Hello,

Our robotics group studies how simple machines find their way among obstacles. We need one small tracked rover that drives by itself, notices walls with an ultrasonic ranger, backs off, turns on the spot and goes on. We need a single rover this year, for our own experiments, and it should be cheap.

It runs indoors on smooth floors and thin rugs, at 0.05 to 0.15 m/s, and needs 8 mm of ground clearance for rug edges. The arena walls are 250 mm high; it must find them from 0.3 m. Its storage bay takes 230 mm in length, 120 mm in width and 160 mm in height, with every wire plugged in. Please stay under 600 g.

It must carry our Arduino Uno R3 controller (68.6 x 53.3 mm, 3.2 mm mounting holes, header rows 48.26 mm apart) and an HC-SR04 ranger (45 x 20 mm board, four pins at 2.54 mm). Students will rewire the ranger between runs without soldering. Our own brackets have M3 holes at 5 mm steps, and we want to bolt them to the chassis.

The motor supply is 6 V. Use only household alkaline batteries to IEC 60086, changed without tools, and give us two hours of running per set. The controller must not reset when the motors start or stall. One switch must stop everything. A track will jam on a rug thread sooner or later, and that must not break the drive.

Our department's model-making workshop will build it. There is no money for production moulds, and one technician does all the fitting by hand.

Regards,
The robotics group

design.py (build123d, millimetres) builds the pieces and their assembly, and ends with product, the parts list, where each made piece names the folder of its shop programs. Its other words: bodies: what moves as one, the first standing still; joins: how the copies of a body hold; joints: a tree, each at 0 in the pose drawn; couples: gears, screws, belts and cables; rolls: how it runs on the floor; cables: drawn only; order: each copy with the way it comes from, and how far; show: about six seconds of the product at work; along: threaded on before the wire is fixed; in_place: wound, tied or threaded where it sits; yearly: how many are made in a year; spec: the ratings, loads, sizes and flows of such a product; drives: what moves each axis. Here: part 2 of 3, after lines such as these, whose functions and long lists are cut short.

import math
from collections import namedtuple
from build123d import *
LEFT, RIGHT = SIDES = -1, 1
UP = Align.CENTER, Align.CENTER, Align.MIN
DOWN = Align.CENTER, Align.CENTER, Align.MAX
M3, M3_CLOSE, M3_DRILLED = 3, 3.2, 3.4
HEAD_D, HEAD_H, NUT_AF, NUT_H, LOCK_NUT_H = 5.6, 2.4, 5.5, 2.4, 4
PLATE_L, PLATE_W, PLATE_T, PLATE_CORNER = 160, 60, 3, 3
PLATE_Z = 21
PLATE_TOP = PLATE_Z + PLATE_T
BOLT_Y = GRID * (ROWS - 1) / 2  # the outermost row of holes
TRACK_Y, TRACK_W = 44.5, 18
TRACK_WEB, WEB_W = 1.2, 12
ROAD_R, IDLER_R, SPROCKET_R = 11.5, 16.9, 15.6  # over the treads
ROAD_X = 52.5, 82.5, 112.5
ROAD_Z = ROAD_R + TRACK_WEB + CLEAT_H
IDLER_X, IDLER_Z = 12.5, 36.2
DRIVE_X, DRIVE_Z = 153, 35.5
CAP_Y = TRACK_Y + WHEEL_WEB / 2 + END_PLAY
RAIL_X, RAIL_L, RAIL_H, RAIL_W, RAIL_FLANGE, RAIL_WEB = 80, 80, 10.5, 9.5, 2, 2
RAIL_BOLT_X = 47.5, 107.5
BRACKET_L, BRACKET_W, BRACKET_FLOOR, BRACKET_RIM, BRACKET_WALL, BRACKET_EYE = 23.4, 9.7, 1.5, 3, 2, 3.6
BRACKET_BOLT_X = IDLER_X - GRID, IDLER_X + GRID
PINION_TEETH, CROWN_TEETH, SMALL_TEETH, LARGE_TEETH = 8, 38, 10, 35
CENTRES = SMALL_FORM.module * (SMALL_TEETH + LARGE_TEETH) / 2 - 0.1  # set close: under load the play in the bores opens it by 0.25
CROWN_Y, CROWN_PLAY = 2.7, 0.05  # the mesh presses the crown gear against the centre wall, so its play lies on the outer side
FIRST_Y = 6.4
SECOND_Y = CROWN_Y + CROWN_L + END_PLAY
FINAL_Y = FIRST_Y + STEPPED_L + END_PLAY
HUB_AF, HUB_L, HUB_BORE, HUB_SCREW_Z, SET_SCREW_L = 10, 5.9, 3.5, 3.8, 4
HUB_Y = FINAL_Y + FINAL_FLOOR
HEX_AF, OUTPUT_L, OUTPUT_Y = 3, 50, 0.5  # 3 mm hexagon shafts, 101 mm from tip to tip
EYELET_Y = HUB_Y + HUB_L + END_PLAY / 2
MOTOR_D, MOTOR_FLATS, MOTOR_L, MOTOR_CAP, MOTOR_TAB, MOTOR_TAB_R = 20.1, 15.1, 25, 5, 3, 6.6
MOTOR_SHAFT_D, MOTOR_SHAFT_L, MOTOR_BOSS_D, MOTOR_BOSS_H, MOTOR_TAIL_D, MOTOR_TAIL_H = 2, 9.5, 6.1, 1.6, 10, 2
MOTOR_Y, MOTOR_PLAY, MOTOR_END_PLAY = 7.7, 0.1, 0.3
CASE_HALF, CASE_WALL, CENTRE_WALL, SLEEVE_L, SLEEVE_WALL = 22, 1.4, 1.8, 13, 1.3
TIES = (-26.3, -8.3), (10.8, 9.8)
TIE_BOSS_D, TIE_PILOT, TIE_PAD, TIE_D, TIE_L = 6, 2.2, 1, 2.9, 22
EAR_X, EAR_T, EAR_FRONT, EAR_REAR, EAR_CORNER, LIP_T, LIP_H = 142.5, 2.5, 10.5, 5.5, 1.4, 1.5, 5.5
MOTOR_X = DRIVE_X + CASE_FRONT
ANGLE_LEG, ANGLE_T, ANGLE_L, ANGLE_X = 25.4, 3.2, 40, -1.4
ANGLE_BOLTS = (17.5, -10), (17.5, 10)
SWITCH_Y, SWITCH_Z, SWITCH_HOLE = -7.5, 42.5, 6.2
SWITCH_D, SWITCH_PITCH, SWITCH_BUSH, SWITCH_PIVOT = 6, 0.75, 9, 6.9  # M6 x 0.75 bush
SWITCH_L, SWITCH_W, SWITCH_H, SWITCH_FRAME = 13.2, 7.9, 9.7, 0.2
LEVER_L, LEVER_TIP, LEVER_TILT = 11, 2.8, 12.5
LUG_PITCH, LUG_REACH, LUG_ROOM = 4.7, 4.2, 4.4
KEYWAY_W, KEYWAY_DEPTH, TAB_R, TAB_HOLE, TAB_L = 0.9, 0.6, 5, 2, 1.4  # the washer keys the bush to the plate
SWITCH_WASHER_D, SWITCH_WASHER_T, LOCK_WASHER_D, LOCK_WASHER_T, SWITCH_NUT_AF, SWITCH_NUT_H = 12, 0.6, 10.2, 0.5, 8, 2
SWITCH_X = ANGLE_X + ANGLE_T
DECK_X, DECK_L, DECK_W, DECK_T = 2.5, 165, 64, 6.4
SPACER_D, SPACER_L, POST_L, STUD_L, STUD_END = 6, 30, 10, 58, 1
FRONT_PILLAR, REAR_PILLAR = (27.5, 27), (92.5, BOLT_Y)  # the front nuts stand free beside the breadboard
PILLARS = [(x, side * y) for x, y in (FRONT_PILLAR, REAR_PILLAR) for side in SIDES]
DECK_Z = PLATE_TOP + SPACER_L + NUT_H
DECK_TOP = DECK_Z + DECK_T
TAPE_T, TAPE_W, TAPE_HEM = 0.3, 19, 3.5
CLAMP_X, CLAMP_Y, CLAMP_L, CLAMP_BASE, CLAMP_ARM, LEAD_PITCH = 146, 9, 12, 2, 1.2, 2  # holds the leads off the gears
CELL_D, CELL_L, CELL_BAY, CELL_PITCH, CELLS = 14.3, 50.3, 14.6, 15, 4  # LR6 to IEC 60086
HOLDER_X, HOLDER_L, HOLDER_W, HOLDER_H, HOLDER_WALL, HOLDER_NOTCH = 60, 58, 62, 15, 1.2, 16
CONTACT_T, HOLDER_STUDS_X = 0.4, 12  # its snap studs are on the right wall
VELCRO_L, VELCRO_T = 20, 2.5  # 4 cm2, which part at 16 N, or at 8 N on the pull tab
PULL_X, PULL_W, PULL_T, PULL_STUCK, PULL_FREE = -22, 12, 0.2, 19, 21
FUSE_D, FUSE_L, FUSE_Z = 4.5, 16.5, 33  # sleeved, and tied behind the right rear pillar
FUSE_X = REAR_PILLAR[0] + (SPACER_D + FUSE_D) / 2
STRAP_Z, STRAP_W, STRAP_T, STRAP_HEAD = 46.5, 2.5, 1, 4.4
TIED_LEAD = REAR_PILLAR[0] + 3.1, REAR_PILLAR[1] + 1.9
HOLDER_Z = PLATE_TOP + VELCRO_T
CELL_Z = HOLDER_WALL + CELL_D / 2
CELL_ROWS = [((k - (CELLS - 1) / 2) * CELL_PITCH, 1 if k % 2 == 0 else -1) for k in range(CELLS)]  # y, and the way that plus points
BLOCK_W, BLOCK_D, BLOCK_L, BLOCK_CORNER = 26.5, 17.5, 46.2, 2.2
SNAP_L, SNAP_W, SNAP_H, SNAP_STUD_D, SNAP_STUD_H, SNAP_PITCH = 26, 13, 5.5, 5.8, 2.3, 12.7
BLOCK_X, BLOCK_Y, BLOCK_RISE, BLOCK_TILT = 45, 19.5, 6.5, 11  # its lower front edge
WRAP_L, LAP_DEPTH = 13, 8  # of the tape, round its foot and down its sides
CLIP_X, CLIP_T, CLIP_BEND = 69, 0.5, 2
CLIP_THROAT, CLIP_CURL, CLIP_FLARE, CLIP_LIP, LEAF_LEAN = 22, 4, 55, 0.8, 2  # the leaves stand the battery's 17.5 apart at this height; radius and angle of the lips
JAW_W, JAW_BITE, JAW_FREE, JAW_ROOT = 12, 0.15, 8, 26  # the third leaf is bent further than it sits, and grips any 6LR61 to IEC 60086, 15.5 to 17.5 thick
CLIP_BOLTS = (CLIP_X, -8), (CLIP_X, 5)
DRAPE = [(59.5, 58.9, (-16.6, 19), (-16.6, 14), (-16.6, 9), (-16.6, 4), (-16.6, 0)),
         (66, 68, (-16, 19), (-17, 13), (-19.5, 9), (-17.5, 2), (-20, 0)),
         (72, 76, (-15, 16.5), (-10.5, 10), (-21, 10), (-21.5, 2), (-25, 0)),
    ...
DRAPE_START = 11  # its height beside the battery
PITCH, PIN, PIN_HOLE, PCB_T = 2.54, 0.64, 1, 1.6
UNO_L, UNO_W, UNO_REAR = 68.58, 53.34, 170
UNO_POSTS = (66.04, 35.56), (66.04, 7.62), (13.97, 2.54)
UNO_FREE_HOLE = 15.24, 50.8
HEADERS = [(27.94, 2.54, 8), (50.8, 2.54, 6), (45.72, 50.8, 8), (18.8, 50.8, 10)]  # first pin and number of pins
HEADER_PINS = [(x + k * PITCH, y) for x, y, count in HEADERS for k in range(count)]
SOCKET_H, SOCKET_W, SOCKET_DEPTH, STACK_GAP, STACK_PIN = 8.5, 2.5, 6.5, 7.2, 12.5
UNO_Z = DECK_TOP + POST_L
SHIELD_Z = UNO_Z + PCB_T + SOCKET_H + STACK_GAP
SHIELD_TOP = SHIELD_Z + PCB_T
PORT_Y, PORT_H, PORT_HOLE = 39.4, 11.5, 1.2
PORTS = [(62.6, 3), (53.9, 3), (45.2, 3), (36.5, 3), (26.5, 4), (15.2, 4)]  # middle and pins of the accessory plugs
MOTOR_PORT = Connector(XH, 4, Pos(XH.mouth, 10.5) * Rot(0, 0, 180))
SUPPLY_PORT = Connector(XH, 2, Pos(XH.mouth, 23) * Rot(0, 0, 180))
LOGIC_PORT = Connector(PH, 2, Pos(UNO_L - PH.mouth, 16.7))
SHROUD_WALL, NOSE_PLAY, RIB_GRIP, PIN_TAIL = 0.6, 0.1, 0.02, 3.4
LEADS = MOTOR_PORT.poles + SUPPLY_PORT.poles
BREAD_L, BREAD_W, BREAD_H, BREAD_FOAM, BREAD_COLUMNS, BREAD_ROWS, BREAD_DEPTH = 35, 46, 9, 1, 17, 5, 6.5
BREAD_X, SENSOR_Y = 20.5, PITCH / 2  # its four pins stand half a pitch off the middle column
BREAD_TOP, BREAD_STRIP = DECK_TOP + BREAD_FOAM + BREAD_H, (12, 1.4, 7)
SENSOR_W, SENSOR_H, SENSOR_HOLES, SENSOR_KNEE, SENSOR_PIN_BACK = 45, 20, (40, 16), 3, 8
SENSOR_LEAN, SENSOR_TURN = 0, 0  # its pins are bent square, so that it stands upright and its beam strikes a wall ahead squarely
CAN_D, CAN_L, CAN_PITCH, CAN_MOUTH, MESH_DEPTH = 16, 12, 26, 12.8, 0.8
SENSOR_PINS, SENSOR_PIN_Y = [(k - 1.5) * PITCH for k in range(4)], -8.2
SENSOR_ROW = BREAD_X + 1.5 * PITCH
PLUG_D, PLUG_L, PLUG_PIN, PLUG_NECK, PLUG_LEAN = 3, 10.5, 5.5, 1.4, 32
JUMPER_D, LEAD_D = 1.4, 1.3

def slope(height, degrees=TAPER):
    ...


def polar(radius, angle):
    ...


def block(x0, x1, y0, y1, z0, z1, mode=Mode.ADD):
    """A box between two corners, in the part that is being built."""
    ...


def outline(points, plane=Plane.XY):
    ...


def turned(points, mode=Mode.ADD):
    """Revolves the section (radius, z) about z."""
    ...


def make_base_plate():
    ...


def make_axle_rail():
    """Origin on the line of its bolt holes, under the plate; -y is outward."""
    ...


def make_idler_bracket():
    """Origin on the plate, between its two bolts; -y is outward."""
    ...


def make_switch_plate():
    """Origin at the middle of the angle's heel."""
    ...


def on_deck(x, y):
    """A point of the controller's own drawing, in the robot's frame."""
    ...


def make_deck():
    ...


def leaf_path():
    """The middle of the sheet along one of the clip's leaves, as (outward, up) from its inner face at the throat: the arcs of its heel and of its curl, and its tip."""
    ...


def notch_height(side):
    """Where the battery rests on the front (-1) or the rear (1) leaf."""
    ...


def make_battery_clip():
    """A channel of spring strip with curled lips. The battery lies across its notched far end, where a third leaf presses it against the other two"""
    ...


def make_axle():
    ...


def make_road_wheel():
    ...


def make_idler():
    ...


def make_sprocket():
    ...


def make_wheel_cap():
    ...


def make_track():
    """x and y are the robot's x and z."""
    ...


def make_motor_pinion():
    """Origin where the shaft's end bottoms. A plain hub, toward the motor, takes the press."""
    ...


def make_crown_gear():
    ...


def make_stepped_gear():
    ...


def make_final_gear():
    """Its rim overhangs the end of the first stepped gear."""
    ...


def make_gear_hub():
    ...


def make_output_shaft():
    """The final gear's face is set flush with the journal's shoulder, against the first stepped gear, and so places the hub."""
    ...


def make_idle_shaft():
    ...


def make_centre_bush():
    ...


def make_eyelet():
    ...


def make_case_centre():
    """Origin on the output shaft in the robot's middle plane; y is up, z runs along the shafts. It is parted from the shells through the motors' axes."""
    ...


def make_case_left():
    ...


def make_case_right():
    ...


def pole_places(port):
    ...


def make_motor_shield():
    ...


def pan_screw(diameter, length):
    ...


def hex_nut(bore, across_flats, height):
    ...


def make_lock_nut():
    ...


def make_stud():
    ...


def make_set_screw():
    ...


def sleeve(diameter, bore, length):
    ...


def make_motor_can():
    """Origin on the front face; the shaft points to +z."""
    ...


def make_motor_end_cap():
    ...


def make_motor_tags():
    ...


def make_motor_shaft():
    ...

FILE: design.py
def make_motor_capacitor():
    """A ceramic disc across the tags, in the motor's coordinates"""
    tags, leg = -MOTOR_L - MOTOR_TAB, 0.5
    with BuildPart() as capacitor:
        with Locations((0, 0, tags - 1.5)):
            Cylinder(2.5, 2.2)
        fillet(capacitor.edges().filter_by(GeomType.CIRCLE), 0.9)
        with Locations((0, 0, tags - 1.5)):
            Box(2 * (MOTOR_TAB_R - 0.2), leg, leg)
        for side in SIDES:
            block(side * (MOTOR_TAB_R - 0.2), side * (MOTOR_TAB_R - 0.2 - leg), -leg / 2, leg / 2, tags - 1.5, tags + 1.5)
    return capacitor.part


# ---------------------------------------------------------------- bought: toggle switch

def make_switch_bush():
    """The case seats behind the panel at z = 0; the lever swings along x."""
    with BuildPart() as bush:
        Box(SWITCH_L, SWITCH_W, 0.6, align=DOWN)
        Cylinder(SWITCH_D / 2, SWITCH_BUSH, align=UP)
        chamfer(bush.edges().group_by(Axis.Z)[-1], 0.4)
        with Locations((0, 0, SWITCH_PIVOT - 2.4)):
            Cylinder(2.2, SWITCH_BUSH, align=UP, mode=Mode.SUBTRACT)
        block(-KEYWAY_W / 2, KEYWAY_W / 2, -SWITCH_D / 2, KEYWAY_DEPTH - SWITCH_D / 2, 0, SWITCH_BUSH, Mode.SUBTRACT)
    return bush.part


def make_switch_case():
    with BuildPart() as case:
        with Locations((0, 0, -0.6)):
            Box(SWITCH_L - 2 * SWITCH_FRAME, SWITCH_W - 2 * SWITCH_FRAME, SWITCH_H - 0.6, align=DOWN)
        chamfer(case.edges().group_by(Axis.Z)[0], 0.5)
    return case.part


def make_switch_lever():
    with BuildPart() as lever:
        with Locations(Location((0, 0, SWITCH_PIVOT), (0, LEVER_TILT, 0))):
            Sphere(2.15)
            Cone(1.1, LEVER_TIP / 2 - 0.02, LEVER_L, align=UP)
            with Locations((0, 0, LEVER_L)):
                Sphere(LEVER_TIP / 2)
    return lever.part


def make_switch_lugs():
    with BuildPart() as lugs:
        with Locations((0, 0, -SWITCH_H), (LUG_PITCH, 0, -SWITCH_H)):
            Box(0.8, 2, LUG_REACH, align=DOWN)
    return lugs.part


def make_switch_washer():
    """Its key runs in the bush's keyway, and its tab is bent into the plate."""
    with BuildPart() as washer:
        with BuildSketch():
            Circle(SWITCH_WASHER_D / 2)
            Circle(SWITCH_HOLE / 2, mode=Mode.SUBTRACT)
            with Locations((0, -SWITCH_D / 2)):
                Rectangle(KEYWAY_W - 0.1, 2 * (KEYWAY_DEPTH - 0.1))
        extrude(amount=SWITCH_WASHER_T)
        with Locations((0, -TAB_R)):
            Box(TAB_HOLE - 0.2, SWITCH_WASHER_T, TAB_L, align=DOWN)
    return washer.part


def make_lock_washer():
    with BuildPart() as washer:
        with BuildSketch():
            Circle(LOCK_WASHER_D / 2)
            Circle(SWITCH_HOLE / 2, mode=Mode.SUBTRACT)
            with PolarLocations(SWITCH_HOLE / 2, 9):
                Rectangle(2.4, 0.8, mode=Mode.SUBTRACT)
        extrude(amount=LOCK_WASHER_T)
    return washer.part


# ---------------------------------------------------------------- bought: supply

def make_holder_pad():
    with BuildPart() as pad:
        Box(VELCRO_L, VELCRO_L, VELCRO_T, align=UP)
    return pad.part


def make_holder_tray():
    inside = HOLDER_L - 2 * HOLDER_WALL
    with BuildPart() as tray:
        Box(HOLDER_L, HOLDER_W, HOLDER_H, align=UP)
        fillet(tray.edges().filter_by(Axis.Z), 1)
        with Locations((0, 0, HOLDER_WALL)):
            Box(inside, (CELLS - 1) * CELL_PITCH + CELL_BAY, HOLDER_H, align=UP, mode=Mode.SUBTRACT)
            with GridLocations(0, CELL_PITCH, 1, CELLS - 1):  # ribs between the cells
                Box(inside, CELL_PITCH - CELL_BAY, CELL_D / 2 + 4, align=UP)
        with Locations((0, 0, CELL_Z + 3.3)), GridLocations(HOLDER_L / 2 + 4, CELL_PITCH, 2, CELLS + 1):  # the cells snap in under these lips
            Box(8, 2, 1, align=UP)
        with Locations((2, LEFT * HOLDER_W / 2, CELL_Z - 1)):  # finger notch
            Box(HOLDER_NOTCH, 3, HOLDER_H, align=UP, mode=Mode.SUBTRACT)
    return tray.part


def studs_plane():
    """The holder's right wall, with z outward and x toward the front."""
    return Plane((HOLDER_STUDS_X, HOLDER_W / 2, HOLDER_H / 2), x_dir=(-1, 0, 0), z_dir=(0, 1, 0))


def snap_studs(plane, mode=Mode.ADD):
    with Locations(plane), GridLocations(SNAP_PITCH, 0, 2, 1):
        Cylinder(SNAP_STUD_D / 2, SNAP_STUD_H, align=UP, mode=mode)


def make_holder_contacts():
    wall = HOLDER_L / 2 - HOLDER_WALL
    spring = 2 * (wall - CONTACT_T) - CELL_L
    with BuildPart() as contacts:
        for y, way in CELL_ROWS:
            for end in SIDES:
                block(end * wall, end * (wall - CONTACT_T), y - 5, y + 5, CELL_Z - 5, CELL_Z + 5)
            with Locations(Location((-way * (wall - CONTACT_T), y, CELL_Z), (0, 90 * way, 0))):  # a conical spring at each minus end
                Cone(4.5, 2.6, spring + 0.03, align=UP)
                Cone(3.9, 2, spring + 0.03, align=UP, mode=Mode.SUBTRACT)
        for end, y in ((1, -CELL_PITCH), (-1, 0), (1, CELL_PITCH)):  # links put the cells in series
            block(end * wall, end * (wall - CONTACT_T), y - 3, y + 3, CELL_Z + 2, CELL_Z + 4)
        snap_studs(studs_plane())
    return contacts.part


def make_pull_tab():
    """In the holder's coordinates: stuck under its floor, folded up its right wall and out into the track's loop."""
    wall, height = HOLDER_W / 2, HOLDER_H / 2
    with BuildPart() as tab:
        block(PULL_X - PULL_W / 2, PULL_X + PULL_W / 2, wall - PULL_STUCK, wall + PULL_T, -PULL_T, 0)
        block(PULL_X - PULL_W / 2, PULL_X + PULL_W / 2, wall, wall + PULL_T, 0, height)
        block(PULL_X - PULL_W / 2, PULL_X + PULL_W / 2, wall, wall + PULL_FREE, height - PULL_T, height)
        fillet(tab.edges().filter_by(Axis.Z).group_by(Axis.Y)[-1], PULL_W / 3)
    return tab.part


def make_pack_fuse():
    """The fuse and both its joints lie in one shrunk sleeve."""
    with BuildPart() as fuse:
        Cylinder(FUSE_D / 2, FUSE_L, align=UP)
        chamfer(fuse.edges().filter_by(GeomType.CIRCLE), 1.2)
    return fuse.part


def make_fuse_tie():
    """Origin on the pillar's axis: one turn round pillar and fuse, which also grips the pack's minus lead between them."""
    fuse = FUSE_X - REAR_PILLAR[0]
    lean = math.acos((SPACER_D - FUSE_D) / 2 / fuse)
    with BuildPart() as tie:
        for more, mode in ((STRAP_T, Mode.ADD), (0, Mode.SUBTRACT)):
            (x0, y0), (x1, y1) = polar(SPACER_D / 2 + more, lean), polar(FUSE_D / 2 + more, lean)
            with BuildSketch():
                with BuildLine():
                    ThreePointArc((x0, y0), (-SPACER_D / 2 - more, 0), (x0, -y0))
                    Line((x0, -y0), (fuse + x1, -y1))
                    ThreePointArc((fuse + x1, -y1), (fuse + FUSE_D / 2 + more, 0), (fuse + x1, y1))
                    Line((fuse + x1, y1), (x0, y0))
                make_face()
            extrude(amount=STRAP_W, mode=mode)
        with Locations((fuse + (FUSE_D + STRAP_T + STRAP_HEAD) / 2, 0, STRAP_W / 2)):  # its head
            Box(STRAP_HEAD, STRAP_HEAD, STRAP_HEAD)
    return tie.part


def make_lead_clamp():
    """Origin on the deck's underside; drawn shut on the six leads."""
    with BuildPart() as clamp:
        Box(CLAMP_L, LEADS * LEAD_PITCH + 5, CLAMP_BASE + LEAD_D + CLAMP_ARM, align=DOWN)
        fillet(clamp.edges().filter_by(Axis.X).group_by(Axis.Z)[0], 1)
        with Locations((0, 0, -CLAMP_BASE)):
            Box(CLAMP_L, LEADS * LEAD_PITCH, LEAD_D, align=DOWN, mode=Mode.SUBTRACT)
    return clamp.part


def make_cell():
    with BuildPart() as cell:
        Cylinder(CELL_D / 2, CELL_L - 1.2, align=UP)
        fillet(cell.edges().filter_by(GeomType.CIRCLE), 0.5)
        Cylinder(2.55, CELL_L, align=UP)
    return cell.part


def make_block_battery():
    """It stands on z = 0 with its studs up."""
    with BuildPart() as battery:
        Box(BLOCK_W, BLOCK_D, BLOCK_L, align=UP)
        fillet(battery.edges().filter_by(Axis.Z), BLOCK_CORNER)
        snap_studs(Plane.XY.offset(BLOCK_L))
    return battery.part


def make_battery_snap():
    """Origin between its studs; its leads leave toward -x."""
    with BuildPart() as snap:
        Box(SNAP_L, SNAP_W, SNAP_H, align=UP)
        fillet(snap.edges().filter_by(Axis.Z), 4)
        fillet(snap.faces().sort_by(Axis.Z)[-1].edges(), 1.2)
        snap_studs(Plane.XY, Mode.SUBTRACT)
    return snap.part


def battery_plane():
    """The 9 V battery's foot, with its length along z and its width upward along x."""
    along, up = Vector(1, 0, 0).rotate(Axis.Y, -BLOCK_TILT), Vector(0, 0, 1).rotate(Axis.Y, -BLOCK_TILT)
    return Plane(Vector(BLOCK_X, BLOCK_Y, DECK_TOP + BLOCK_RISE) + up * BLOCK_W / 2, x_dir=up, z_dir=along)


# ---------------------------------------------------------------- bought: tape, drawn where it sticks

def make_front_tape():
    """One turn round the deck and the breadboard."""
    deck, bread = DECK_W / 2, BREAD_W / 2
    inside = outline([(-deck, DECK_Z), (deck, DECK_Z), (deck, DECK_TOP), (bread, BREAD_TOP), (-bread, BREAD_TOP), (-deck, DECK_TOP)], Plane.YZ.offset(DECK_X))
    with BuildPart() as tape:
        extrude(offset(inside, TAPE_T, mode=Mode.PRIVATE), TAPE_W, dir=(1, 0, 0))
        extrude(inside, TAPE_W, dir=(1, 0, 0), mode=Mode.SUBTRACT)
        hem = [(deck, DECK_TOP), (bread, BREAD_TOP), (-bread, BREAD_TOP), (-deck, DECK_TOP),
               (TAPE_HEM - deck, DECK_TOP), (-bread, BREAD_TOP - TAPE_HEM), (bread, BREAD_TOP - TAPE_HEM), (deck - TAPE_HEM, DECK_TOP)]
        extrude(outline(hem, Plane.YZ.offset(DECK_X)), TAPE_T, dir=(1, 0, 0))  # its front edge is folded down
        block(DECK_X, DECK_X + TAPE_W, 12 - deck, deck - 12, DECK_Z - 1, DECK_Z + 1, Mode.SUBTRACT)  # its ends lie under the deck
    return tape.part


def make_switch_tape():
    """Wound round the switch's case and drawn in over its soldered lugs; in the switch's coordinates."""
    def section(z, width, more):
        with BuildSketch(Plane.XY.offset(z)) as sketch:
            Rectangle(SWITCH_L - 2 * SWITCH_FRAME + 2 * more, width + 2 * more)
        return sketch.sketch

    case = SWITCH_W - 2 * SWITCH_FRAME
    stations = (-1, case), (0.5 - SWITCH_H, case), (-1.5 - SWITCH_H, LUG_ROOM), (-1 - TAPE_W, LUG_ROOM)
    with BuildPart() as tape:
        loft([section(*station, TAPE_T) for station in stations], ruled=True)
        loft([section(*station, 0) for station in stations], ruled=True, mode=Mode.SUBTRACT)
    return tape.part


def make_battery_tape():
    """Over the battery's foot and along its top, where the jumpers lie; a second strip laps over the first. The clip grips the bare jacket below."""
    with BuildPart() as tape:
        for more, start, length, mode in ((TAPE_T, -TAPE_T, BLOCK_L + TAPE_T, Mode.ADD), (2 * TAPE_T, TAPE_W, TAPE_W, Mode.ADD), (0, 0, BLOCK_L, Mode.SUBTRACT)):
            with BuildSketch(battery_plane().offset(start)):
                RectangleRounded(BLOCK_W + 2 * more, BLOCK_D + 2 * more, BLOCK_CORNER + more)
            extrude(amount=length, mode=mode)
        with Locations(battery_plane()):
            block(-BLOCK_W, BLOCK_W / 2 - LAP_DEPTH, -BLOCK_D, BLOCK_D, WRAP_L, 2 * BLOCK_L, Mode.SUBTRACT)
    return tape.part


def drape_poles(top, foot, *poles):
    return [(top + (foot - top) * k / (len(poles) - 1), y, DECK_TOP + height) for k, (y, height) in enumerate(poles)]


def make_side_tape():
    """One strip: stuck to the clip's front leaf, creased round its end, draped over the left rear stud and twisted flat onto the deck."""
    foot, (end, height) = leaf_path()[0][-1], DRAPE[0][2]
    leaf = Plane((CLIP_X - BLOCK_D / 2 - foot.X - CLIP_T / 2, 0, DECK_TOP + foot.Y), x_dir=(0, 1, 0), z_dir=Vector(1, 0, 0).rotate(Axis.Y, LEAF_LEAN))
    battery, tucked = BLOCK_Y - BLOCK_D / 2 - 2 * TAPE_T, notch_height(-1) - TAPE_T
    edge = [(battery, DRAPE_START), (battery, tucked), (JAW_ROOT, tucked), (JAW_ROOT, 0), (end - TAPE_T, 0), (end - TAPE_T, height)]
    with BuildPart() as tape:
        with BuildSketch(leaf):
            with BuildLine():
                rim = Polyline(*[(y, z - foot.Y) for y, z in edge])
                TangentArc(rim @ 1, rim @ 0, tangent=(1, -0.15))
            make_face()
        extrude(amount=-TAPE_T)
        for k in range(0, len(DRAPE) - 1, 3):
            bay = Face.make_bezier_surface([drape_poles(*row) for row in DRAPE[k:k + 4]])
            add(Solid.extrude(bay, (0, -TAPE_T, TAPE_T)))
    return tape.part


# ---------------------------------------------------------------- bought: controller

def socket_strips(z):
    """The four header sockets of the Uno pattern, standing on z."""
    for x, y, count in HEADERS:
        with Locations((x + (count - 1) * PITCH / 2, y, z)):
            Box(count * PITCH, SOCKET_W, SOCKET_H, align=UP)
    with Locations(*[(x, y, z + SOCKET_H) for x, y in HEADER_PINS]):
        Box(PIN, PIN, SOCKET_DEPTH, align=DOWN, mode=Mode.SUBTRACT)
        Box(1.5, 1.5, 0.6, align=DOWN, mode=Mode.SUBTRACT)


def make_controller_board():
    with BuildPart() as board:
        with BuildSketch():
            Polygon((0, 0), (66.04, 0), (66.04, 2.54), (UNO_L, 5.08), (UNO_L, 37.85), (66.04, 40.39), (66.04, 51.82), (64.52, UNO_W), (0, UNO_W), align=None)
            with Locations(*UNO_POSTS, UNO_FREE_HOLE):
                Circle(M3_CLOSE / 2, mode=Mode.SUBTRACT)
        extrude(amount=PCB_T)
    return board.part


def make_controller_sockets():
    """The black parts: headers, power jack, processor, USB bridge, regulator and programming header."""
    with BuildPart() as parts:
        socket_strips(PCB_T)
        block(-1.8, 10.6, 3.1, 12.1, PCB_T, PCB_T + 6.5)
        block(-1.8, 1.6, 3.1, 12.1, PCB_T, PCB_T + 11)
        with Locations(Location((-1.8, 7.6, PCB_T + 6.5), (0, 90, 0))):  # takes a 5.5 x 2.1 plug
            Cylinder(4, 12.4, align=UP)
            Cylinder(3.15, 9.5, align=UP, mode=Mode.SUBTRACT)
            Cylinder(1, 9.5, align=UP)
        block(28.5, 64, 11.5, 21.5, PCB_T, PCB_T + 3.5)
        block(29, 63.5, 13.2, 19.8, PCB_T + 3.5, PCB_T + 7.5)
        block(17.5, 22.5, 32, 37, PCB_T, PCB_T + 1)
        block(5, 8.5, 14.5, 21, PCB_T, PCB_T + 1.6)
        block(62.3, 67.3, 24.1, 31.7, PCB_T, PCB_T + 2.5)
    return parts.part


def make_controller_metal():
    """The bright parts: USB-B socket, crystal, capacitors, reset button and pins."""
    with BuildPart() as parts:
        block(-6.3, 9.9, 32.1, 44.1, PCB_T, PCB_T + 10.9)
        block(-6.3, 2.5, 33.9, 42.3, PCB_T + 1.6, PCB_T + 9.4, Mode.SUBTRACT)
        block(-5.3, 2.5, 35.3, 40.9, PCB_T + 3.9, PCB_T + 7.1)
        with BuildSketch(Plane.XY.offset(PCB_T)):
            with Locations((18.8, 26.2)):
                SlotOverall(11, 4.5)
        extrude(amount=3.5)
        with Locations((18, 9.2, PCB_T), (24.8, 9.2, PCB_T)):
            Cylinder(3.15, 5.5, align=UP)
        with Locations((6.2, 49.3, PCB_T)):
            Box(6.2, 6.2, 2.4, align=UP)
            Cylinder(1.7, 4, align=UP)
        with Locations((64.8, 27.9, PCB_T + 2.5)), GridLocations(PITCH, PITCH, 2, 3):
            Box(PIN, PIN, 6, align=UP)
        with Locations(*HEADER_PINS):  # solder tails
            Cone(0.25, 0.8, 1.5, align=DOWN)
    return parts.part


# ---------------------------------------------------------------- bought: connectors on the shield, in its coordinates

def make_stacking_sockets():
    with BuildPart() as sockets:
        socket_strips(PCB_T)
    return sockets.part


def make_stacking_pin():
    with BuildPart() as pin:
        Box(PIN, PIN, PCB_T + STACK_PIN, align=DOWN)
    return pin.part


def accessory_plug(count):
    """A 2.54 mm friction-lock header; origin on the board's top."""
    half = count * PITCH / 2
    with BuildPart() as plug:
        block(-half, half, -2.9, 2.9, 0, 3.2)
        with BuildSketch(Plane.XZ.offset(-2.9)):  # the locking wall
            RectangleRounded(2 * half - 0.6, PORT_H, 0.8, align=(Align.CENTER, Align.MIN))
            with Locations((0, PORT_H / 2 + 1)):
                Rectangle(0.8, PORT_H - 4.4, mode=Mode.SUBTRACT)
        extrude(amount=1.1)
        with Locations((0, 0, -3.2)), GridLocations(PITCH, 0, count, 1):
            Box(PIN, PIN, 14, align=UP)
    return plug.part


def half_width(port):
    return (port.poles - 1) * port.series.pitch / 2 + port.series.margin


def plug_nose(port, play, grip, mode):
    """The plug's body, with the rib that keys it and grips in the socket's slot."""
    size, half, wall = port.series, half_width(port), SHROUD_WALL + play
    end, rib = size.mouth - size.depth + play, half - size.margin + 1 + grip / 2
    block(end, size.mouth, wall - half, half - wall, wall, size.height - wall, mode)
    block(end, size.mouth, -rib, rib, wall, size.height, mode)


def contact_pins(port, mode):
    """A socket's pins, or the holes for them in its plug."""
    size = port.series
    with Locations((size.mouth - 1.5, 0, size.height / 2)), GridLocations(0, size.pitch, 1, port.poles):
        Box(size.depth, size.pin, size.pin, align=(Align.MAX, Align.CENTER, Align.CENTER), mode=mode)


def keyed_socket(port):
    size, half = port.series, half_width(port)
    with BuildPart() as socket:
        block(size.mouth - size.length, size.mouth, -half, half, 0, size.height)
        plug_nose(port, 0, 0, Mode.SUBTRACT)
        contact_pins(port, Mode.ADD)
        with GridLocations(0, size.pitch, 1, port.poles):
            Box(size.pin, size.pin, PIN_TAIL, align=DOWN)
    return socket.part


def keyed_plug(port):
    size, half = port.series, half_width(port)
    with BuildPart() as plug:
        plug_nose(port, NOSE_PLAY, RIB_GRIP, Mode.ADD)
        block(size.mouth, size.mouth + size.grip, -half, half, SHROUD_WALL, size.height)
        contact_pins(port, Mode.SUBTRACT)
    return plug.part


# ---------------------------------------------------------------- bought: breadboard, ranger and jumper plugs

def strip_places():
    return GridLocations((BREAD_ROWS + 2) * PITCH, PITCH, 2, BREAD_COLUMNS)


def make_breadboard_strip():
    """One of the contact strips that each join five holes"""
    with BuildPart() as strip:
        Box(*BREAD_STRIP, align=UP)
        with GridLocations(PITCH, 0, BREAD_ROWS, 1), Locations((0, 0, BREAD_H - BREAD_DEPTH)):
            Cylinder(PIN / 2, BREAD_DEPTH, align=UP, mode=Mode.SUBTRACT)
    return strip.part


def make_breadboard():
    with BuildPart() as board:
        Box(BREAD_L, BREAD_W, BREAD_H, align=UP)
        fillet(board.edges().filter_by(Axis.Z), 0.8)
        with Locations((0, 0, BREAD_H)):
            Box(2.4, BREAD_W - 8, 2.5, align=DOWN, mode=Mode.SUBTRACT)
            with strip_places(), GridLocations(PITCH, 0, BREAD_ROWS, 1):
                CounterSinkHole(PIN_HOLE / 2 - 0.1, 0.95, BREAD_DEPTH, counter_sink_angle=50)
        with strip_places():
            Box(*BREAD_STRIP, align=UP, mode=Mode.SUBTRACT)
    return board.part


def make_breadboard_foam():
    with BuildPart() as foam:
        Box(BREAD_L - 2, BREAD_W - 2, BREAD_FOAM, align=UP)
    return foam.part


def make_sensor_board():
    """Origin in the middle of its face; y is up, and the cans look along +z."""
    with BuildPart() as board:
        Box(SENSOR_W, SENSOR_H, PCB_T, align=DOWN)
        with Locations(*[(side * SENSOR_HOLES[0] / 2, side * SENSOR_HOLES[1] / 2) for side in SIDES]):
            Hole(1)
        with Locations(*[(x, SENSOR_PIN_Y) for x in SENSOR_PINS]):
            Hole(PIN_HOLE / 2)
    return board.part

def make_sensor_cans():
    r, mouth = CAN_D / 2, CAN_MOUTH / 2
    with BuildPart() as can:
        turned([(0, 0), (r, 0), (r, CAN_L), (mouth, CAN_L), (mouth, 4), (0, 4)])
        fillet(can.edges().group_by(Axis.Z)[-1].sort_by(SortBy.RADIUS)[-1], 0.6)
        turned([(0, 4), (0.8, 4), (3.5, 7.5), (3.2, 7.5), (0, 5)])  # the horn behind the mesh
    with BuildPart() as cans:
        with GridLocations(CAN_PITCH, 0, 2, 1):
            add(can.part)
        with BuildSketch(Plane.XY.offset(-PCB_T)):  # crystal
            with Locations((0, 6.5)):
                SlotOverall(10.5, 4)
        extrude(amount=-3.5)
        with Locations(*[(x, SENSOR_PIN_Y) for x in SENSOR_PINS]):  # solder joints
            Cone(0.9, 0.5, 0.7, align=UP)
            Box(PIN, PIN, 0.7, align=UP, mode=Mode.SUBTRACT)
    return cans.part


def make_sensor_mesh():
    holes = [(i * 0.9, j * 0.9) for i in range(-7, 8) for j in range(-7, 8) if math.hypot(i, j) * 0.9 < CAN_MOUTH / 2 - 0.6]
    with BuildPart() as mesh:
        with BuildSketch(Plane.XY.offset(CAN_L - MESH_DEPTH)):
            Circle(CAN_MOUTH / 2)
            with Locations(*holes):
                Rectangle(0.4, 0.4, mode=Mode.SUBTRACT)
        extrude(amount=-0.3)
    return mesh.part


def make_sensor_chips():
    """Three chips and the header's bar, on the back"""
    with BuildPart() as chips:
        with Locations((-15, 0, -PCB_T), (15, 0, -PCB_T)):
            Box(4, 9, 1.5, align=DOWN)
        with Locations((0, 0, -PCB_T)):
            Box(9, 4, 1.5, align=DOWN)
        with Locations((0, SENSOR_PIN_Y, -PCB_T)):
            Box(4 * PITCH, SOCKET_W, SOCKET_W, align=DOWN)
            with GridLocations(PITCH, 0, 4, 1):
                Box(PIN, PIN, SOCKET_W, align=DOWN, mode=Mode.SUBTRACT)
    return chips.part


def make_sensor_pin():
    """A header pin, bent down behind the board; origin on its pad."""
    with BuildPart() as pin:
        block(-PIN / 2, PIN / 2, -PIN / 2, PIN / 2, -SENSOR_PIN_BACK, 1.3)
        with Locations((0, 0, -SENSOR_PIN_BACK)):
            Box(0.8, 0.8, 0.8)
        with Locations(Location((0, 0, -SENSOR_PIN_BACK), (90 + SENSOR_LEAN, 0, 0))):
            Cylinder(PIN / 2, SENSOR_KNEE + PLUG_PIN, align=UP)
    return pin.part


def plug_axis(lean):
    """Where a jumper plug's barrel begins above its socket."""
    return Pos(0, 0, PLUG_NECK / 2) * Rot(0, lean, 0) * Pos(0, 0, PLUG_NECK) if lean else Location()


def jumper_plug(lean=0):
    """Origin at the socket's mouth. Side by side in a header, the pins are bent apart."""
    r = PLUG_D / 2
    with BuildPart() as barrel:
        turned([(0, 0), (r - 0.5, 0), (r, 0.8), (r, PLUG_L - 2.5), (r + 0.2, PLUG_L - 2.5), (r + 0.2, PLUG_L - 1.5), (r - 0.2, PLUG_L - 1.5), (r - 0.3, PLUG_L), (0, PLUG_L)])
    with BuildPart() as plug:
        Cylinder(PIN / 2, PLUG_PIN, align=DOWN)
        if lean:
            Cylinder(PIN / 2, PLUG_NECK / 2, align=UP)
            with Locations((0, 0, PLUG_NECK / 2)):
                Sphere(PIN / 2 + 0.1)
            with Locations(plug_axis(lean)):
                Cylinder(PIN / 2, PLUG_NECK, align=DOWN)
        with Locations(plug_axis(lean)):
            add(barrel.part)
    return plug.part


# ---------------------------------------------------------------- places

def on_axle(x, z, side, y=0):
    """On a cross shaft, y out from the middle plane, with z outward and y up."""
    return Pos(x, side * y, z) * Rot(0, 0, 0 if side == LEFT else 180) * Rot(90, 0, 0)


def in_mesh(x, side, y):
    """On one of the gearbox's two shafts, with a tooth of its large wheel toward the other."""
    return on_axle(x, DRIVE_Z, side, y) * Rot(0, 0, 180 if (x == DRIVE_X) == (side == LEFT) else 0)


def on_edge(x, side, z):
    return Pos(x, side * BOLT_Y, z) * Rot(0, 0, 0 if side == LEFT else 180)


def downward(x, y, z):
    return Pos(x, y, z) * Rot(180, 0, 0)


def motor_place(side):
    return Plane((MOTOR_X, side * MOTOR_Y, DRIVE_Z), x_dir=(0, 0, 1), z_dir=(1, 0, 0)).location


def facing_forward(x, y, z):
    return Plane((x, y, z), x_dir=(0, -1, 0), z_dir=(-1, 0, 0)).location


def board_place(z):
    return Pos(*on_deck(0, 0), z) * Rot(0, 0, 180)


IDLE_X = DRIVE_X - CENTRES
CASE_PLACE = on_axle(DRIVE_X, DRIVE_Z, LEFT)
SWITCH_PLACE = facing_forward(SWITCH_X, SWITCH_Y, SWITCH_Z)
SENSOR_PLACE = Pos(SENSOR_ROW, SENSOR_Y, BREAD_TOP + SENSOR_KNEE) * Rot(0, 0, SENSOR_TURN) * Rot(0, SENSOR_LEAN, 0) * facing_forward(-SENSOR_PIN_BACK, 0, -SENSOR_PIN_Y)
SENSOR_LEGS = [SENSOR_PLACE * Pos(x, SENSOR_PIN_Y, slope(x, SENSOR_TURN) / math.cos(math.radians(SENSOR_LEAN))) for x in SENSOR_PINS]  # all four stand in one row of the breadboard
RAIL_BOLTS = [(x, side * BOLT_Y) for side in SIDES for x in RAIL_BOLT_X]
BRACKET_BOLTS = [(x, side * BOLT_Y) for side in SIDES for x in BRACKET_BOLT_X]
EAR_BOLTS = [(EAR_X, side * BOLT_Y) for side in SIDES]
STUD_SEATS = [(x, y, PLATE_Z - RAIL_FLANGE * (abs(x - RAIL_X) < RAIL_L / 2)) for x, y in PILLARS]  # the rear studs pass through the rails too
POSTS = [on_deck(*post) for post in UNO_POSTS]
HOLDER_PLACE = Pos(HOLDER_X, 0, HOLDER_Z)
BLOCK_SNAP, PACK_SNAP = battery_plane().offset(BLOCK_L).location, HOLDER_PLACE * studs_plane().location
ON_SHIELD = board_place(SHIELD_TOP)
# Jumper plugs, in the order red (5 V), white (trigger, D5), orange (echo, D7), blue (ground)
BREAD_PLUGS = [Pos(SENSOR_ROW + (1 + 2 * (k % 2)) * PITCH, SENSOR_Y - y, BREAD_TOP) for k, y in enumerate(SENSOR_PINS)]
PIN_5V, PIN_GROUND, PIN_ECHO, PIN_TRIGGER = (Pos(*on_deck(*HEADER_PINS[k]), SHIELD_TOP + SOCKET_H) for k in (4, 6, 14, 16))
PIN_TRIGGER *= Rot(0, 0, 180)

if __name__ == "__main__":
    rail, bracket, axle, cap, track = make_axle_rail(), make_idler_bracket(), make_axle(), make_wheel_cap(), make_track()
    idler, road_wheel, sprocket = make_idler(), make_road_wheel(), make_sprocket()
    pinion, crown, stepped, final = make_motor_pinion(), make_crown_gear(), make_stepped_gear(), make_final_gear()
    hub, output_shaft, eyelet, set_screw = make_gear_hub(), make_output_shaft(), make_eyelet(), make_set_screw()
    can, end_cap, tags, motor_shaft, capacitor = make_motor_can(), make_motor_end_cap(), make_motor_tags(), make_motor_shaft(), make_motor_capacitor()
    screw_10, screw_12, screw_25 = (pan_screw(M3, length) for length in (10, 12, 25))
    tie_screw, nut, lock_nut, stud = pan_screw(TIE_D, TIE_L), hex_nut(M3, NUT_AF, NUT_H), make_lock_nut(), make_stud()
    spacer, post, cell = sleeve(SPACER_D, M3_CLOSE, SPACER_L), sleeve(SPACER_D, M3_CLOSE, POST_L), make_cell()
    three_way, four_way, mesh, strip = accessory_plug(3), accessory_plug(4), make_sensor_mesh(), make_breadboard_strip()
    plug, bent_plug, stacking_pin, sensor_pin = jumper_plug(), jumper_plug(PLUG_LEAN), make_stacking_pin(), make_sensor_pin()
    uno, shield, holder, snap = board_place(UNO_Z), board_place(SHIELD_Z), HOLDER_PLACE, make_battery_snap()
    ports = [shield * Pos(x, PORT_Y, PCB_T) for x, _ in PORTS]
    cell_end = HOLDER_L / 2 - HOLDER_WALL - CONTACT_T - CELL_L
    assembly = Compound(children=[
        Pos(PLATE_L / 2, 0, PLATE_Z) * make_base_plate(),  # Base plate-1
        *[on_edge(RAIL_X, side, PLATE_Z) * rail for side in SIDES],  # Axle rail
        *[on_edge(IDLER_X, side, PLATE_TOP) * bracket for side in SIDES],  # Idler bracket
        *[on_axle(x, z, LEFT) * axle for x, z in [(IDLER_X, IDLER_Z)] + [(x, ROAD_Z) for x in ROAD_X]],  # Axle
        *[on_axle(IDLER_X, IDLER_Z, side, TRACK_Y) * Rot(0, 0, 0 if side == LEFT else 30) * idler for side in SIDES],  # Idler
        *[on_axle(x, ROAD_Z, side, TRACK_Y) * road_wheel for side in SIDES for x in ROAD_X],  # Road wheel
        *[on_axle(x, z, side, CAP_Y) * cap for side in SIDES for x, z in [(IDLER_X, IDLER_Z)] + [(x, ROAD_Z) for x in ROAD_X]],  # Wheel cap
        *[on_axle(DRIVE_X, DRIVE_Z, side, TRACK_Y) * Rot(0, 0, 0 if side == LEFT else 180) * sprocket for side in SIDES],  # Sprocket
        *[on_axle(0, 0, LEFT, -side * TRACK_Y) * track for side in SIDES],  # Track
        CASE_PLACE * make_case_centre(),  # Case centre-1
        CASE_PLACE * make_case_left(),  # Case left-1
        CASE_PLACE * make_case_right(),  # Case right-1
        CASE_PLACE * make_centre_bush(),  # Centre bush-1
        on_axle(IDLE_X, DRIVE_Z, LEFT) * make_idle_shaft(),  # Idle shaft-1
        *[on_axle(DRIVE_X, DRIVE_Z, side, EYELET_Y) * eyelet for side in SIDES],  # Eyelet
        *[on_axle(DRIVE_X, DRIVE_Z, side, OUTPUT_Y) * output_shaft for side in SIDES],  # Output shaft
        *[on_axle(DRIVE_X, DRIVE_Z, side, HUB_Y) * hub for side in SIDES],  # Gear hub
        *[Pos(DRIVE_X, side * (HUB_Y + HUB_SCREW_Z), DRIVE_Z + HEX_AF / 2 + SET_SCREW_L) * set_screw for side in SIDES],  # Set screw
        *[in_mesh(DRIVE_X, side, FINAL_Y) * final for side in SIDES],  # Final gear
        *[in_mesh(x, side, y) * stepped for x, y in ((DRIVE_X, FIRST_Y), (IDLE_X, SECOND_Y)) for side in SIDES],  # Stepped gear
        *[on_axle(IDLE_X, DRIVE_Z, side, CROWN_Y) * crown for side in SIDES],  # Crown gear
        *[motor_place(side) * Pos(0, 0, MOTOR_SHAFT_L) * pinion for side in SIDES],  # Motor pinion
        *[motor_place(side) * can for side in SIDES],  # Motor can
        *[motor_place(side) * end_cap for side in SIDES],  # Motor end cap
        *[motor_place(side) * tags for side in SIDES],  # Motor tags
        *[motor_place(side) * motor_shaft for side in SIDES],  # Motor shaft
        *[motor_place(side) * capacitor for side in SIDES],  # Motor capacitor
        *[on_axle(DRIVE_X + x, DRIVE_Z + z, side, CASE_HALF + TIE_PAD) * tie_screw for side in SIDES for x, z in TIES],  # Case screw
        Pos(ANGLE_X, 0, PLATE_TOP) * make_switch_plate(),  # Switch plate-1
        SWITCH_PLACE * make_switch_bush(),  # Switch bush-1
        SWITCH_PLACE * make_switch_case(),  # Switch case-1
        SWITCH_PLACE * make_switch_lever(),  # Switch lever-1
        SWITCH_PLACE * make_switch_lugs(),  # Switch lugs-1
        SWITCH_PLACE * Pos(0, 0, ANGLE_T) * make_switch_washer(),  # Switch washer-1
        SWITCH_PLACE * Pos(0, 0, ANGLE_T + SWITCH_WASHER_T) * make_lock_washer(),  # Lock washer-1
        SWITCH_PLACE * Pos(0, 0, ANGLE_T + SWITCH_WASHER_T + LOCK_WASHER_T) * hex_nut(SWITCH_D, SWITCH_NUT_AF, SWITCH_NUT_H),  # Switch nut-1
        *[Pos(x, y, PLATE_TOP) * screw_10 for x, y in RAIL_BOLTS],  # Rail screw
        *[Pos(x, y, PLATE_TOP + BRACKET_FLOOR) * screw_10 for x, y in BRACKET_BOLTS],  # Short screw
        *[Pos(x, y, PLATE_TOP + ANGLE_T) * screw_12 for x, y in ANGLE_BOLTS],  # Foot screw
        *[Pos(x, y, PLATE_TOP + EAR_T) * screw_12 for x, y in EAR_BOLTS],  # Foot screw
        *[downward(x, y, PLATE_Z - RAIL_FLANGE) * lock_nut for x, y in RAIL_BOLTS],  # Lock nut
        *[downward(x, y, PLATE_Z) * lock_nut for x, y in (*BRACKET_BOLTS, *ANGLE_BOLTS, *EAR_BOLTS)],  # Lock nut
        Pos(HOLDER_X, 0, PLATE_TOP) * make_holder_pad(),  # Holder pad-1
        holder * make_holder_tray(),  # Holder tray-1
        holder * make_holder_contacts(),  # Holder contacts-1
        holder * make_pull_tab(),  # Pull tab-1
        Pos(FUSE_X, REAR_PILLAR[1], FUSE_Z) * make_pack_fuse(),  # Pack fuse-1
        Pos(*REAR_PILLAR, STRAP_Z) * make_fuse_tie(),  # Fuse tie-1
        *[holder * Pos(way * cell_end, y, CELL_Z) * Rot(0, 90 * way, 0) * cell for y, way in CELL_ROWS],  # Cell
        *[Pos(x, y, z - LOCK_NUT_H - STUD_END + STUD_L) * stud for x, y, z in STUD_SEATS],  # Deck stud
        *[Pos(x, y, PLATE_TOP) * spacer for x, y in PILLARS],  # Deck spacer
        *[Pos(x, y, z) * nut for z in (DECK_Z - NUT_H, DECK_TOP) for x, y in PILLARS],  # Nut
        Pos(DECK_X, 0, DECK_Z) * make_deck(),  # Deck-1
        Pos(CLAMP_X, CLAMP_Y, DECK_Z) * make_lead_clamp(),  # Lead clamp-1
        Pos(CLIP_X, 0, DECK_TOP) * make_battery_clip(),  # Battery clip-1
        *[Pos(x, y, DECK_TOP + CLIP_T) * screw_12 for x, y in CLIP_BOLTS],  # Clip screw
        *[downward(x, y, DECK_Z) * lock_nut for x, y in CLIP_BOLTS],  # Lock nut
        *[downward(x, y, DECK_Z) * screw_25 for x, y in POSTS],  # Post screw
        *[Pos(x, y, DECK_TOP) * post for x, y in POSTS],  # Board spacer
        *[Pos(x, y, UNO_Z + PCB_T) * nut for x, y in POSTS],  # Nut
        *[downward(*seat) * lock_nut for seat in STUD_SEATS],  # Lock nut
        uno * make_controller_board(),  # Controller board-1
        uno * make_controller_sockets(),  # Controller sockets-1
        uno * make_controller_metal(),  # Controller metalwork-1
        shield * make_motor_shield(),  # Motor shield-1
        shield * make_stacking_sockets(),  # Stacking sockets-1
        *[shield * Pos(x, y, PCB_T) * stacking_pin for x, y in HEADER_PINS],  # Stacking pin
        ON_SHIELD * MOTOR_PORT.place * keyed_socket(MOTOR_PORT),  # Motor socket-1
        ON_SHIELD * MOTOR_PORT.place * keyed_plug(MOTOR_PORT),  # Motor plug-1
        ON_SHIELD * SUPPLY_PORT.place * keyed_socket(SUPPLY_PORT),  # Supply socket-1
        ON_SHIELD * SUPPLY_PORT.place * keyed_plug(SUPPLY_PORT),  # Supply plug-1
        ON_SHIELD * LOGIC_PORT.place * keyed_socket(LOGIC_PORT),  # Logic socket-1
        ON_SHIELD * LOGIC_PORT.place * keyed_plug(LOGIC_PORT),  # Logic plug-1
        *[place * three_way for place in ports[0:2]],  # Input header
        *[place * three_way for place in ports[2:4]],  # Output header
        *[place * four_way for place in ports[4:6]],  # Bus header
        battery_plane().location * make_block_battery(),  # Logic battery-1
        *[place * snap for place in (BLOCK_SNAP, PACK_SNAP)],  # Battery snap
        Pos(BREAD_X, 0, DECK_TOP) * make_breadboard_foam(),  # Breadboard foam-1
        Pos(BREAD_X, 0, DECK_TOP + BREAD_FOAM) * make_breadboard(),  # Breadboard-1
        *[Pos(BREAD_X, 0, DECK_TOP + BREAD_FOAM) * place * strip for place in strip_places()],  # Breadboard strip
        Location() * make_front_tape(),  # Front tape-1
        SWITCH_PLACE * make_switch_tape(),  # Switch tape-1
        Location() * make_battery_tape(),  # Battery tape-1
        Location() * make_side_tape(),  # Side tape-1
        SENSOR_PLACE * make_sensor_board(),  # Sensor board-1
        SENSOR_PLACE * make_sensor_cans(),  # Sensor cans-1
        *[SENSOR_PLACE * Pos(side * CAN_PITCH / 2, 0) * mesh for side in SIDES],  # Sensor mesh
        SENSOR_PLACE * make_sensor_chips(),  # Sensor chips-1
        *[place * sensor_pin for place in SENSOR_LEGS],  # Sensor pin
        *[place * plug for place in (*BREAD_PLUGS, PIN_5V, PIN_GROUND)],  # Jumper plug
        *[place * bent_plug for place in (PIN_TRIGGER, PIN_ECHO)],  # Bent jumper plug
    ])


# ---------------------------------------------------------------- wiring

def cable(diameter, colour, *points):
    """The second point and the last but one only say which way it leaves its terminals."""
    start, leaving, *between, coming, end = (Vector(point) for point in points)
    points = [start, *between, end]
    legs = [(b - a).normalized() for a, b in zip(points, points[1:])]
    ways = [way.normalized() for way in (leaving - start, *(a + b for a, b in zip(legs, legs[1:])), end - coming)]
    return {"d": diameter, "finish": f"{colour} plastic", "through": [["frame", [round(v, 2) for v in point], [round(v, 3) for v in way]] for point, way in zip(points, ways)]}


def jumper(colour, start, arch, socket, lean=0):
    """From a plug in the breadboard, through the air, into a plug on the shield."""
    out_of = lambda place: [(place * Pos(0, 0, PLUG_L + more)).position for more in (0, 1.5)]
    return cable(JUMPER_D, colour, *out_of(start), *arch, *reversed(out_of(socket * plug_axis(lean))))


def into_plug(port, pole):
    size = port.series
    return [(ON_SHIELD * pole_places(port)[pole] * Pos(size.mouth + size.grip + more, 0, size.height / 2)).position for more in (2, 0)]


def to_rear(port, pole, lane, looped=False):
    """The last stretch of a lead: in its lane through the clamp under the deck, up behind the boards and into its plug."""
    plug, lane = into_plug(port, pole), CLAMP_Y + (lane - (LEADS - 1) / 2) * LEAD_PITCH
    (_, y, entry), low, behind = plug[-1], DECK_Z - CLAMP_BASE - LEAD_D / 2, UNO_REAR + 9
    clamped = [(CLAMP_X + k * CLAMP_L / 2, lane, low) for k in (-1.5, -1, 1, 1.5)]
    bends = [(6, -3, -6), (10, -6, 2), (7.5, -6, 8.5), (2, -2, 8), (-1, -0.3, 2.5)] if looped else [(1, 0, -7), (-1.5, 0, -1.5)]
    rise = [(behind + back, y + aside, entry + up) for back, aside, up in bends]
    return [*clamped, (UNO_REAR - 1, lane, low), (behind, lane, low + 10), (behind + 1, (lane + y) / 2, entry - 17), *rise, *plug]


def motor_leads(side, poles):
    x, y = MOTOR_X - MOTOR_L - MOTOR_TAB / 2, side * MOTOR_Y
    upper = [(x, y, DRIVE_Z + MOTOR_TAB_R + 0.2), (x, y, 46), (x + 6, y, 51.4)]
    lower = [(x, y + side, DRIVE_Z - MOTOR_TAB_R), (x - 0.5, y + side * 4, DRIVE_Z - MOTOR_TAB_R), (x - 3, side * 17, 35), (x - 2.5, side * 16, 44), (x + 6, side * 13, 51.4)]
    ends = [to_rear(MOTOR_PORT, pole, SUPPLY_PORT.poles + pole) for pole in poles]
    return [cable(LEAD_D, colour, *start, (MOTOR_X - 3, (start[-1][1] + end[0][1]) / 2, 52), *end) for colour, start, end in zip(("red", "blue"), (upper, lower), ends)]


def from_lug(across):
    x, y = SWITCH_X + SWITCH_H + LUG_REACH, SWITCH_Y - across * LUG_PITCH
    return [(x, y, SWITCH_Z), (x + 3, y, SWITCH_Z), (x + 7, y, SWITCH_Z)]


def from_snap(place, side):
    return [(place * Pos(-SNAP_L / 2 - more, side * 1.2, SNAP_H / 2)).position for more in (0, 2)]


def from_fuse(end):
    z = FUSE_Z + (1 + end) * FUSE_L / 2
    return [(FUSE_X, REAR_PILLAR[1], z + end * more) for more in (0, 2)]


def logic_lead(colour, side):
    """From the snap, in a short loop beside the battery, into the plug."""
    return cable(LEAD_D, colour, *from_snap(BLOCK_SNAP, -side), (95, 14, 71.5 - side), (93.5, 6 - side, 76), (92, 5 - side, 86), (94, 8 - side, 93), *into_plug(LOGIC_PORT, (1 + side) // 2))


# Rails. The toggle is the stop: it opens the motor rail, and the shield then drops the logic rail. As drawn it is off.
#   Motor rail: 4 x AA, 6 V, 0.55 A at the rated torque and 1.35 A at most -> snap -> 2 A fuse -> toggle -> supply plug -> guard against reversal
#     -> DRV8833 bridges, which work down to 2.7 V and leave the 6 V motors 5.2 V at the rated torque.
#   Each bridge limits its current to 0.67 A, the peak torque, whatever the program does; a 0.3 A resettable fuse takes a jammed motor off.
#   Logic rail: 9 V block, 0.1 A -> snap -> its own plug -> 0.35 A resettable fuse -> diode -> transistor switch -> VIN of the controller, whose regulator gives 5 V.
#   Left motor: bridge A (D3 and D9, current on A0), poles 1 and 2 of the motor plug. Right motor: bridge B (D10 and D11, A1), poles 3 and 4.
#   Both inputs high brake a motor; D8 wakes the bridges and D12 reads their fault line. The leads are 24 AWG.
#   Ranger: 5 V, 15 mA, by the red and blue jumpers; trigger on D5 (white), echo on D7 (orange).
# Three looms are soldered on the bench, and each ends in a plug that fits only its own socket: the motors; snap, fuse and toggle; the 9 V snap.
cables = [
    jumper("red", BREAD_PLUGS[0], [(35, 4, 96), (48, 3, 104), (69, 0, 118), (93, -4, 130), (106, -7, 132), (123, -11, 133), (141, -14, 138), (158, -16, 144), (174, -14, 141),
                                   (179, -8, 134), (175, 2, 127), (166, 13, 117), (150, 21, 115), (138, 24, 117.5)], PIN_5V),
    jumper("white", BREAD_PLUGS[1], [(36, 1, 96), (43, -2, 102), (52, -7, 105), (60, -15, 102), (68, -27, 94), (76, -36, 87), (90, -39, 91), (107, -38, 104), (116, -34, 116),
                                     (117, -29, 125), (110.5, -25, 123), (108, -24, 116.5)], PIN_TRIGGER, PLUG_LEAN),
    jumper("orange", BREAD_PLUGS[2], [(35, -1, 95), (49, -1, 100), (78, 0, 101), (102, 1, 102), (113, 1, 99), (124, 0, 97.5), (135, -2, 100), (141, -9, 107), (141, -16, 113), (136, -22, 115)], PIN_ECHO, PLUG_LEAN),
    jumper("blue", BREAD_PLUGS[3], [(35, -4, 93), (42, -7, 97), (51, -14, 95), (65, -23, 93), (89, -30, 95), (105, -33, 94), (127, -35, 90), (148, -32, 96), (157, -22, 105), (156, -10, 112),
                                    (148, 6, 114.5), (138, 17, 116), (130, 22.5, 116.5)], PIN_GROUND),
    *motor_leads(RIGHT, (2, 3)),
    *motor_leads(LEFT, (1, 0)),
    cable(LEAD_D, "red", *from_snap(PACK_SNAP, LEFT), (91, 35, 31), (95.5, 32.5, 27.5), (97.5, 27.5, 27.5), *reversed(from_fuse(-1))),
    cable(LEAD_D, "red", *from_fuse(1), (95.5, 21, 54), (88, 17, 54), (60, 13, 53), (40, 4, 51), (29, -5, 45), *reversed(from_lug(0))),
    cable(LEAD_D, "red", *from_lug(1), (30, -13, 46.5), (42, -15, 52), (60, -17, 53), (93, -17, 53), (112, -15, 53), (124, -6, 53.5), (131, 1, 53.7), *to_rear(SUPPLY_PORT, 0, 0, looped=True)),
    cable(LEAD_D, "black", *from_snap(PACK_SNAP, RIGHT), (92, 32.5, 37), (95.3, 27.6, 42), *((*TIED_LEAD, STRAP_Z + k * STRAP_W) for k in (-0.2, 0.5, 1.2)), (99, 27.5, 54), (107, 24, 55),
          (112, 14, 55.3), (118, 6, 55.3), (129, 4, 55.3), *to_rear(SUPPLY_PORT, 1, 1)),
    logic_lead("red", LEFT),
    logic_lead("black", RIGHT),
]


# ---------------------------------------------------------------- product

def made(name, material, finish, **more):
    return {name: {"folder": name.lower().replace(" ", "_"), "material": material, "finish": finish, **more}}


def bought(name, unit, material, finish, grams, **more):
    return {name: {"bought": unit, "material": material, "finish": finish, "grams": grams, **more}}


def copies(name, *numbers):
    return [f"{name}-{number}" for number in numbers]


def put(names, way, travel):
    return {"put": names, "from": list(way), "travel": travel}


def hinge(name, at, axis=(0, -1, 0)):
    return {"name": name, "type": "hinge", "on": "frame", "moves": name, "at": list(at), "axis": list(axis)}


def run(ahead, steer, seconds):
    """So many millimetres from the start, with the left track ahead and the right one behind by steer."""
    turn = lambda way: round(math.degrees(way / (SPROCKET_R + TRACK_WEB / 2)))
    return {"move": {"roll": ahead, "left drive": turn(ahead + steer), "right drive": turn(ahead - steer)}, "seconds": seconds}


TAN, ORANGE, GREY, YELLOW, BLUE, BLACK = "#c9b06a plastic", "#e8601c plastic", "#4a4b48 plastic", "#e6d21e plastic", "#2458c8 plastic", "black plastic"
MOTOR, TOGGLE = "130-size motor, 6 V, 12500 rpm, 1 A stalled, shaft 2 x 9.5", "miniature toggle switch M6, on-off, SPST, 3 A 28 V DC"
HOLDER, UNO, RANGER = "battery holder 4 x AA with snap studs, 58 x 62 x 15, 6 V", "Arduino Uno R3 controller module, 5 V 0.3 W", "HC-SR04 ultrasonic ranging module, 5 V 15 mA"
STACKING = "stacking header set for Uno R3, 2.54 mm, 3 A"
BREADBOARD, TAPE, JUMPER_PLUG = "mini breadboard, 170 points, self-adhesive", "PVC insulating tape, 19 mm, black", "jumper wire plug, 0.64 mm pin"
ABOVE, BELOW, AHEAD, BEHIND = (0, 0, 1), (0, 0, -1), (-1, 0, 0), (1, 0, 0)
STAGE = LARGE_TEETH / SMALL_TEETH
STACKING_PINS = copies("Stacking pin", *range(1, len(HEADER_PINS) + 1))
SOCKETS, PLUGS = ([f"{kind} {part}-1" for kind in ("Motor", "Supply", "Logic")] for part in ("socket", "plug"))
STRIPS = copies("Breadboard strip", *range(1, 2 * BREAD_COLUMNS + 1))
RANGER_STRIP = BREAD_COLUMNS + BREAD_COLUMNS // 2 + round((SENSOR_Y + SENSOR_PINS[-1]) / PITCH) + 1  # the ranger's pins take the four strips before this one
HANDS = [(1, LEFT, "left"), (2, RIGHT, "right")]

bodies = {"frame": ["Base plate-1"], "switch": ["Switch lever-1"]}
joints = [{**hinge("switch", (SWITCH_X - SWITCH_PIVOT, SWITCH_Y, SWITCH_Z), BELOW), "range": [0, 2 * LEVER_TILT], "holds_by": ["Switch lever-1", "Switch bush-1"]}]
couples, drives, joins, gearbox_steps, wheel_steps = [], [], [], [], []
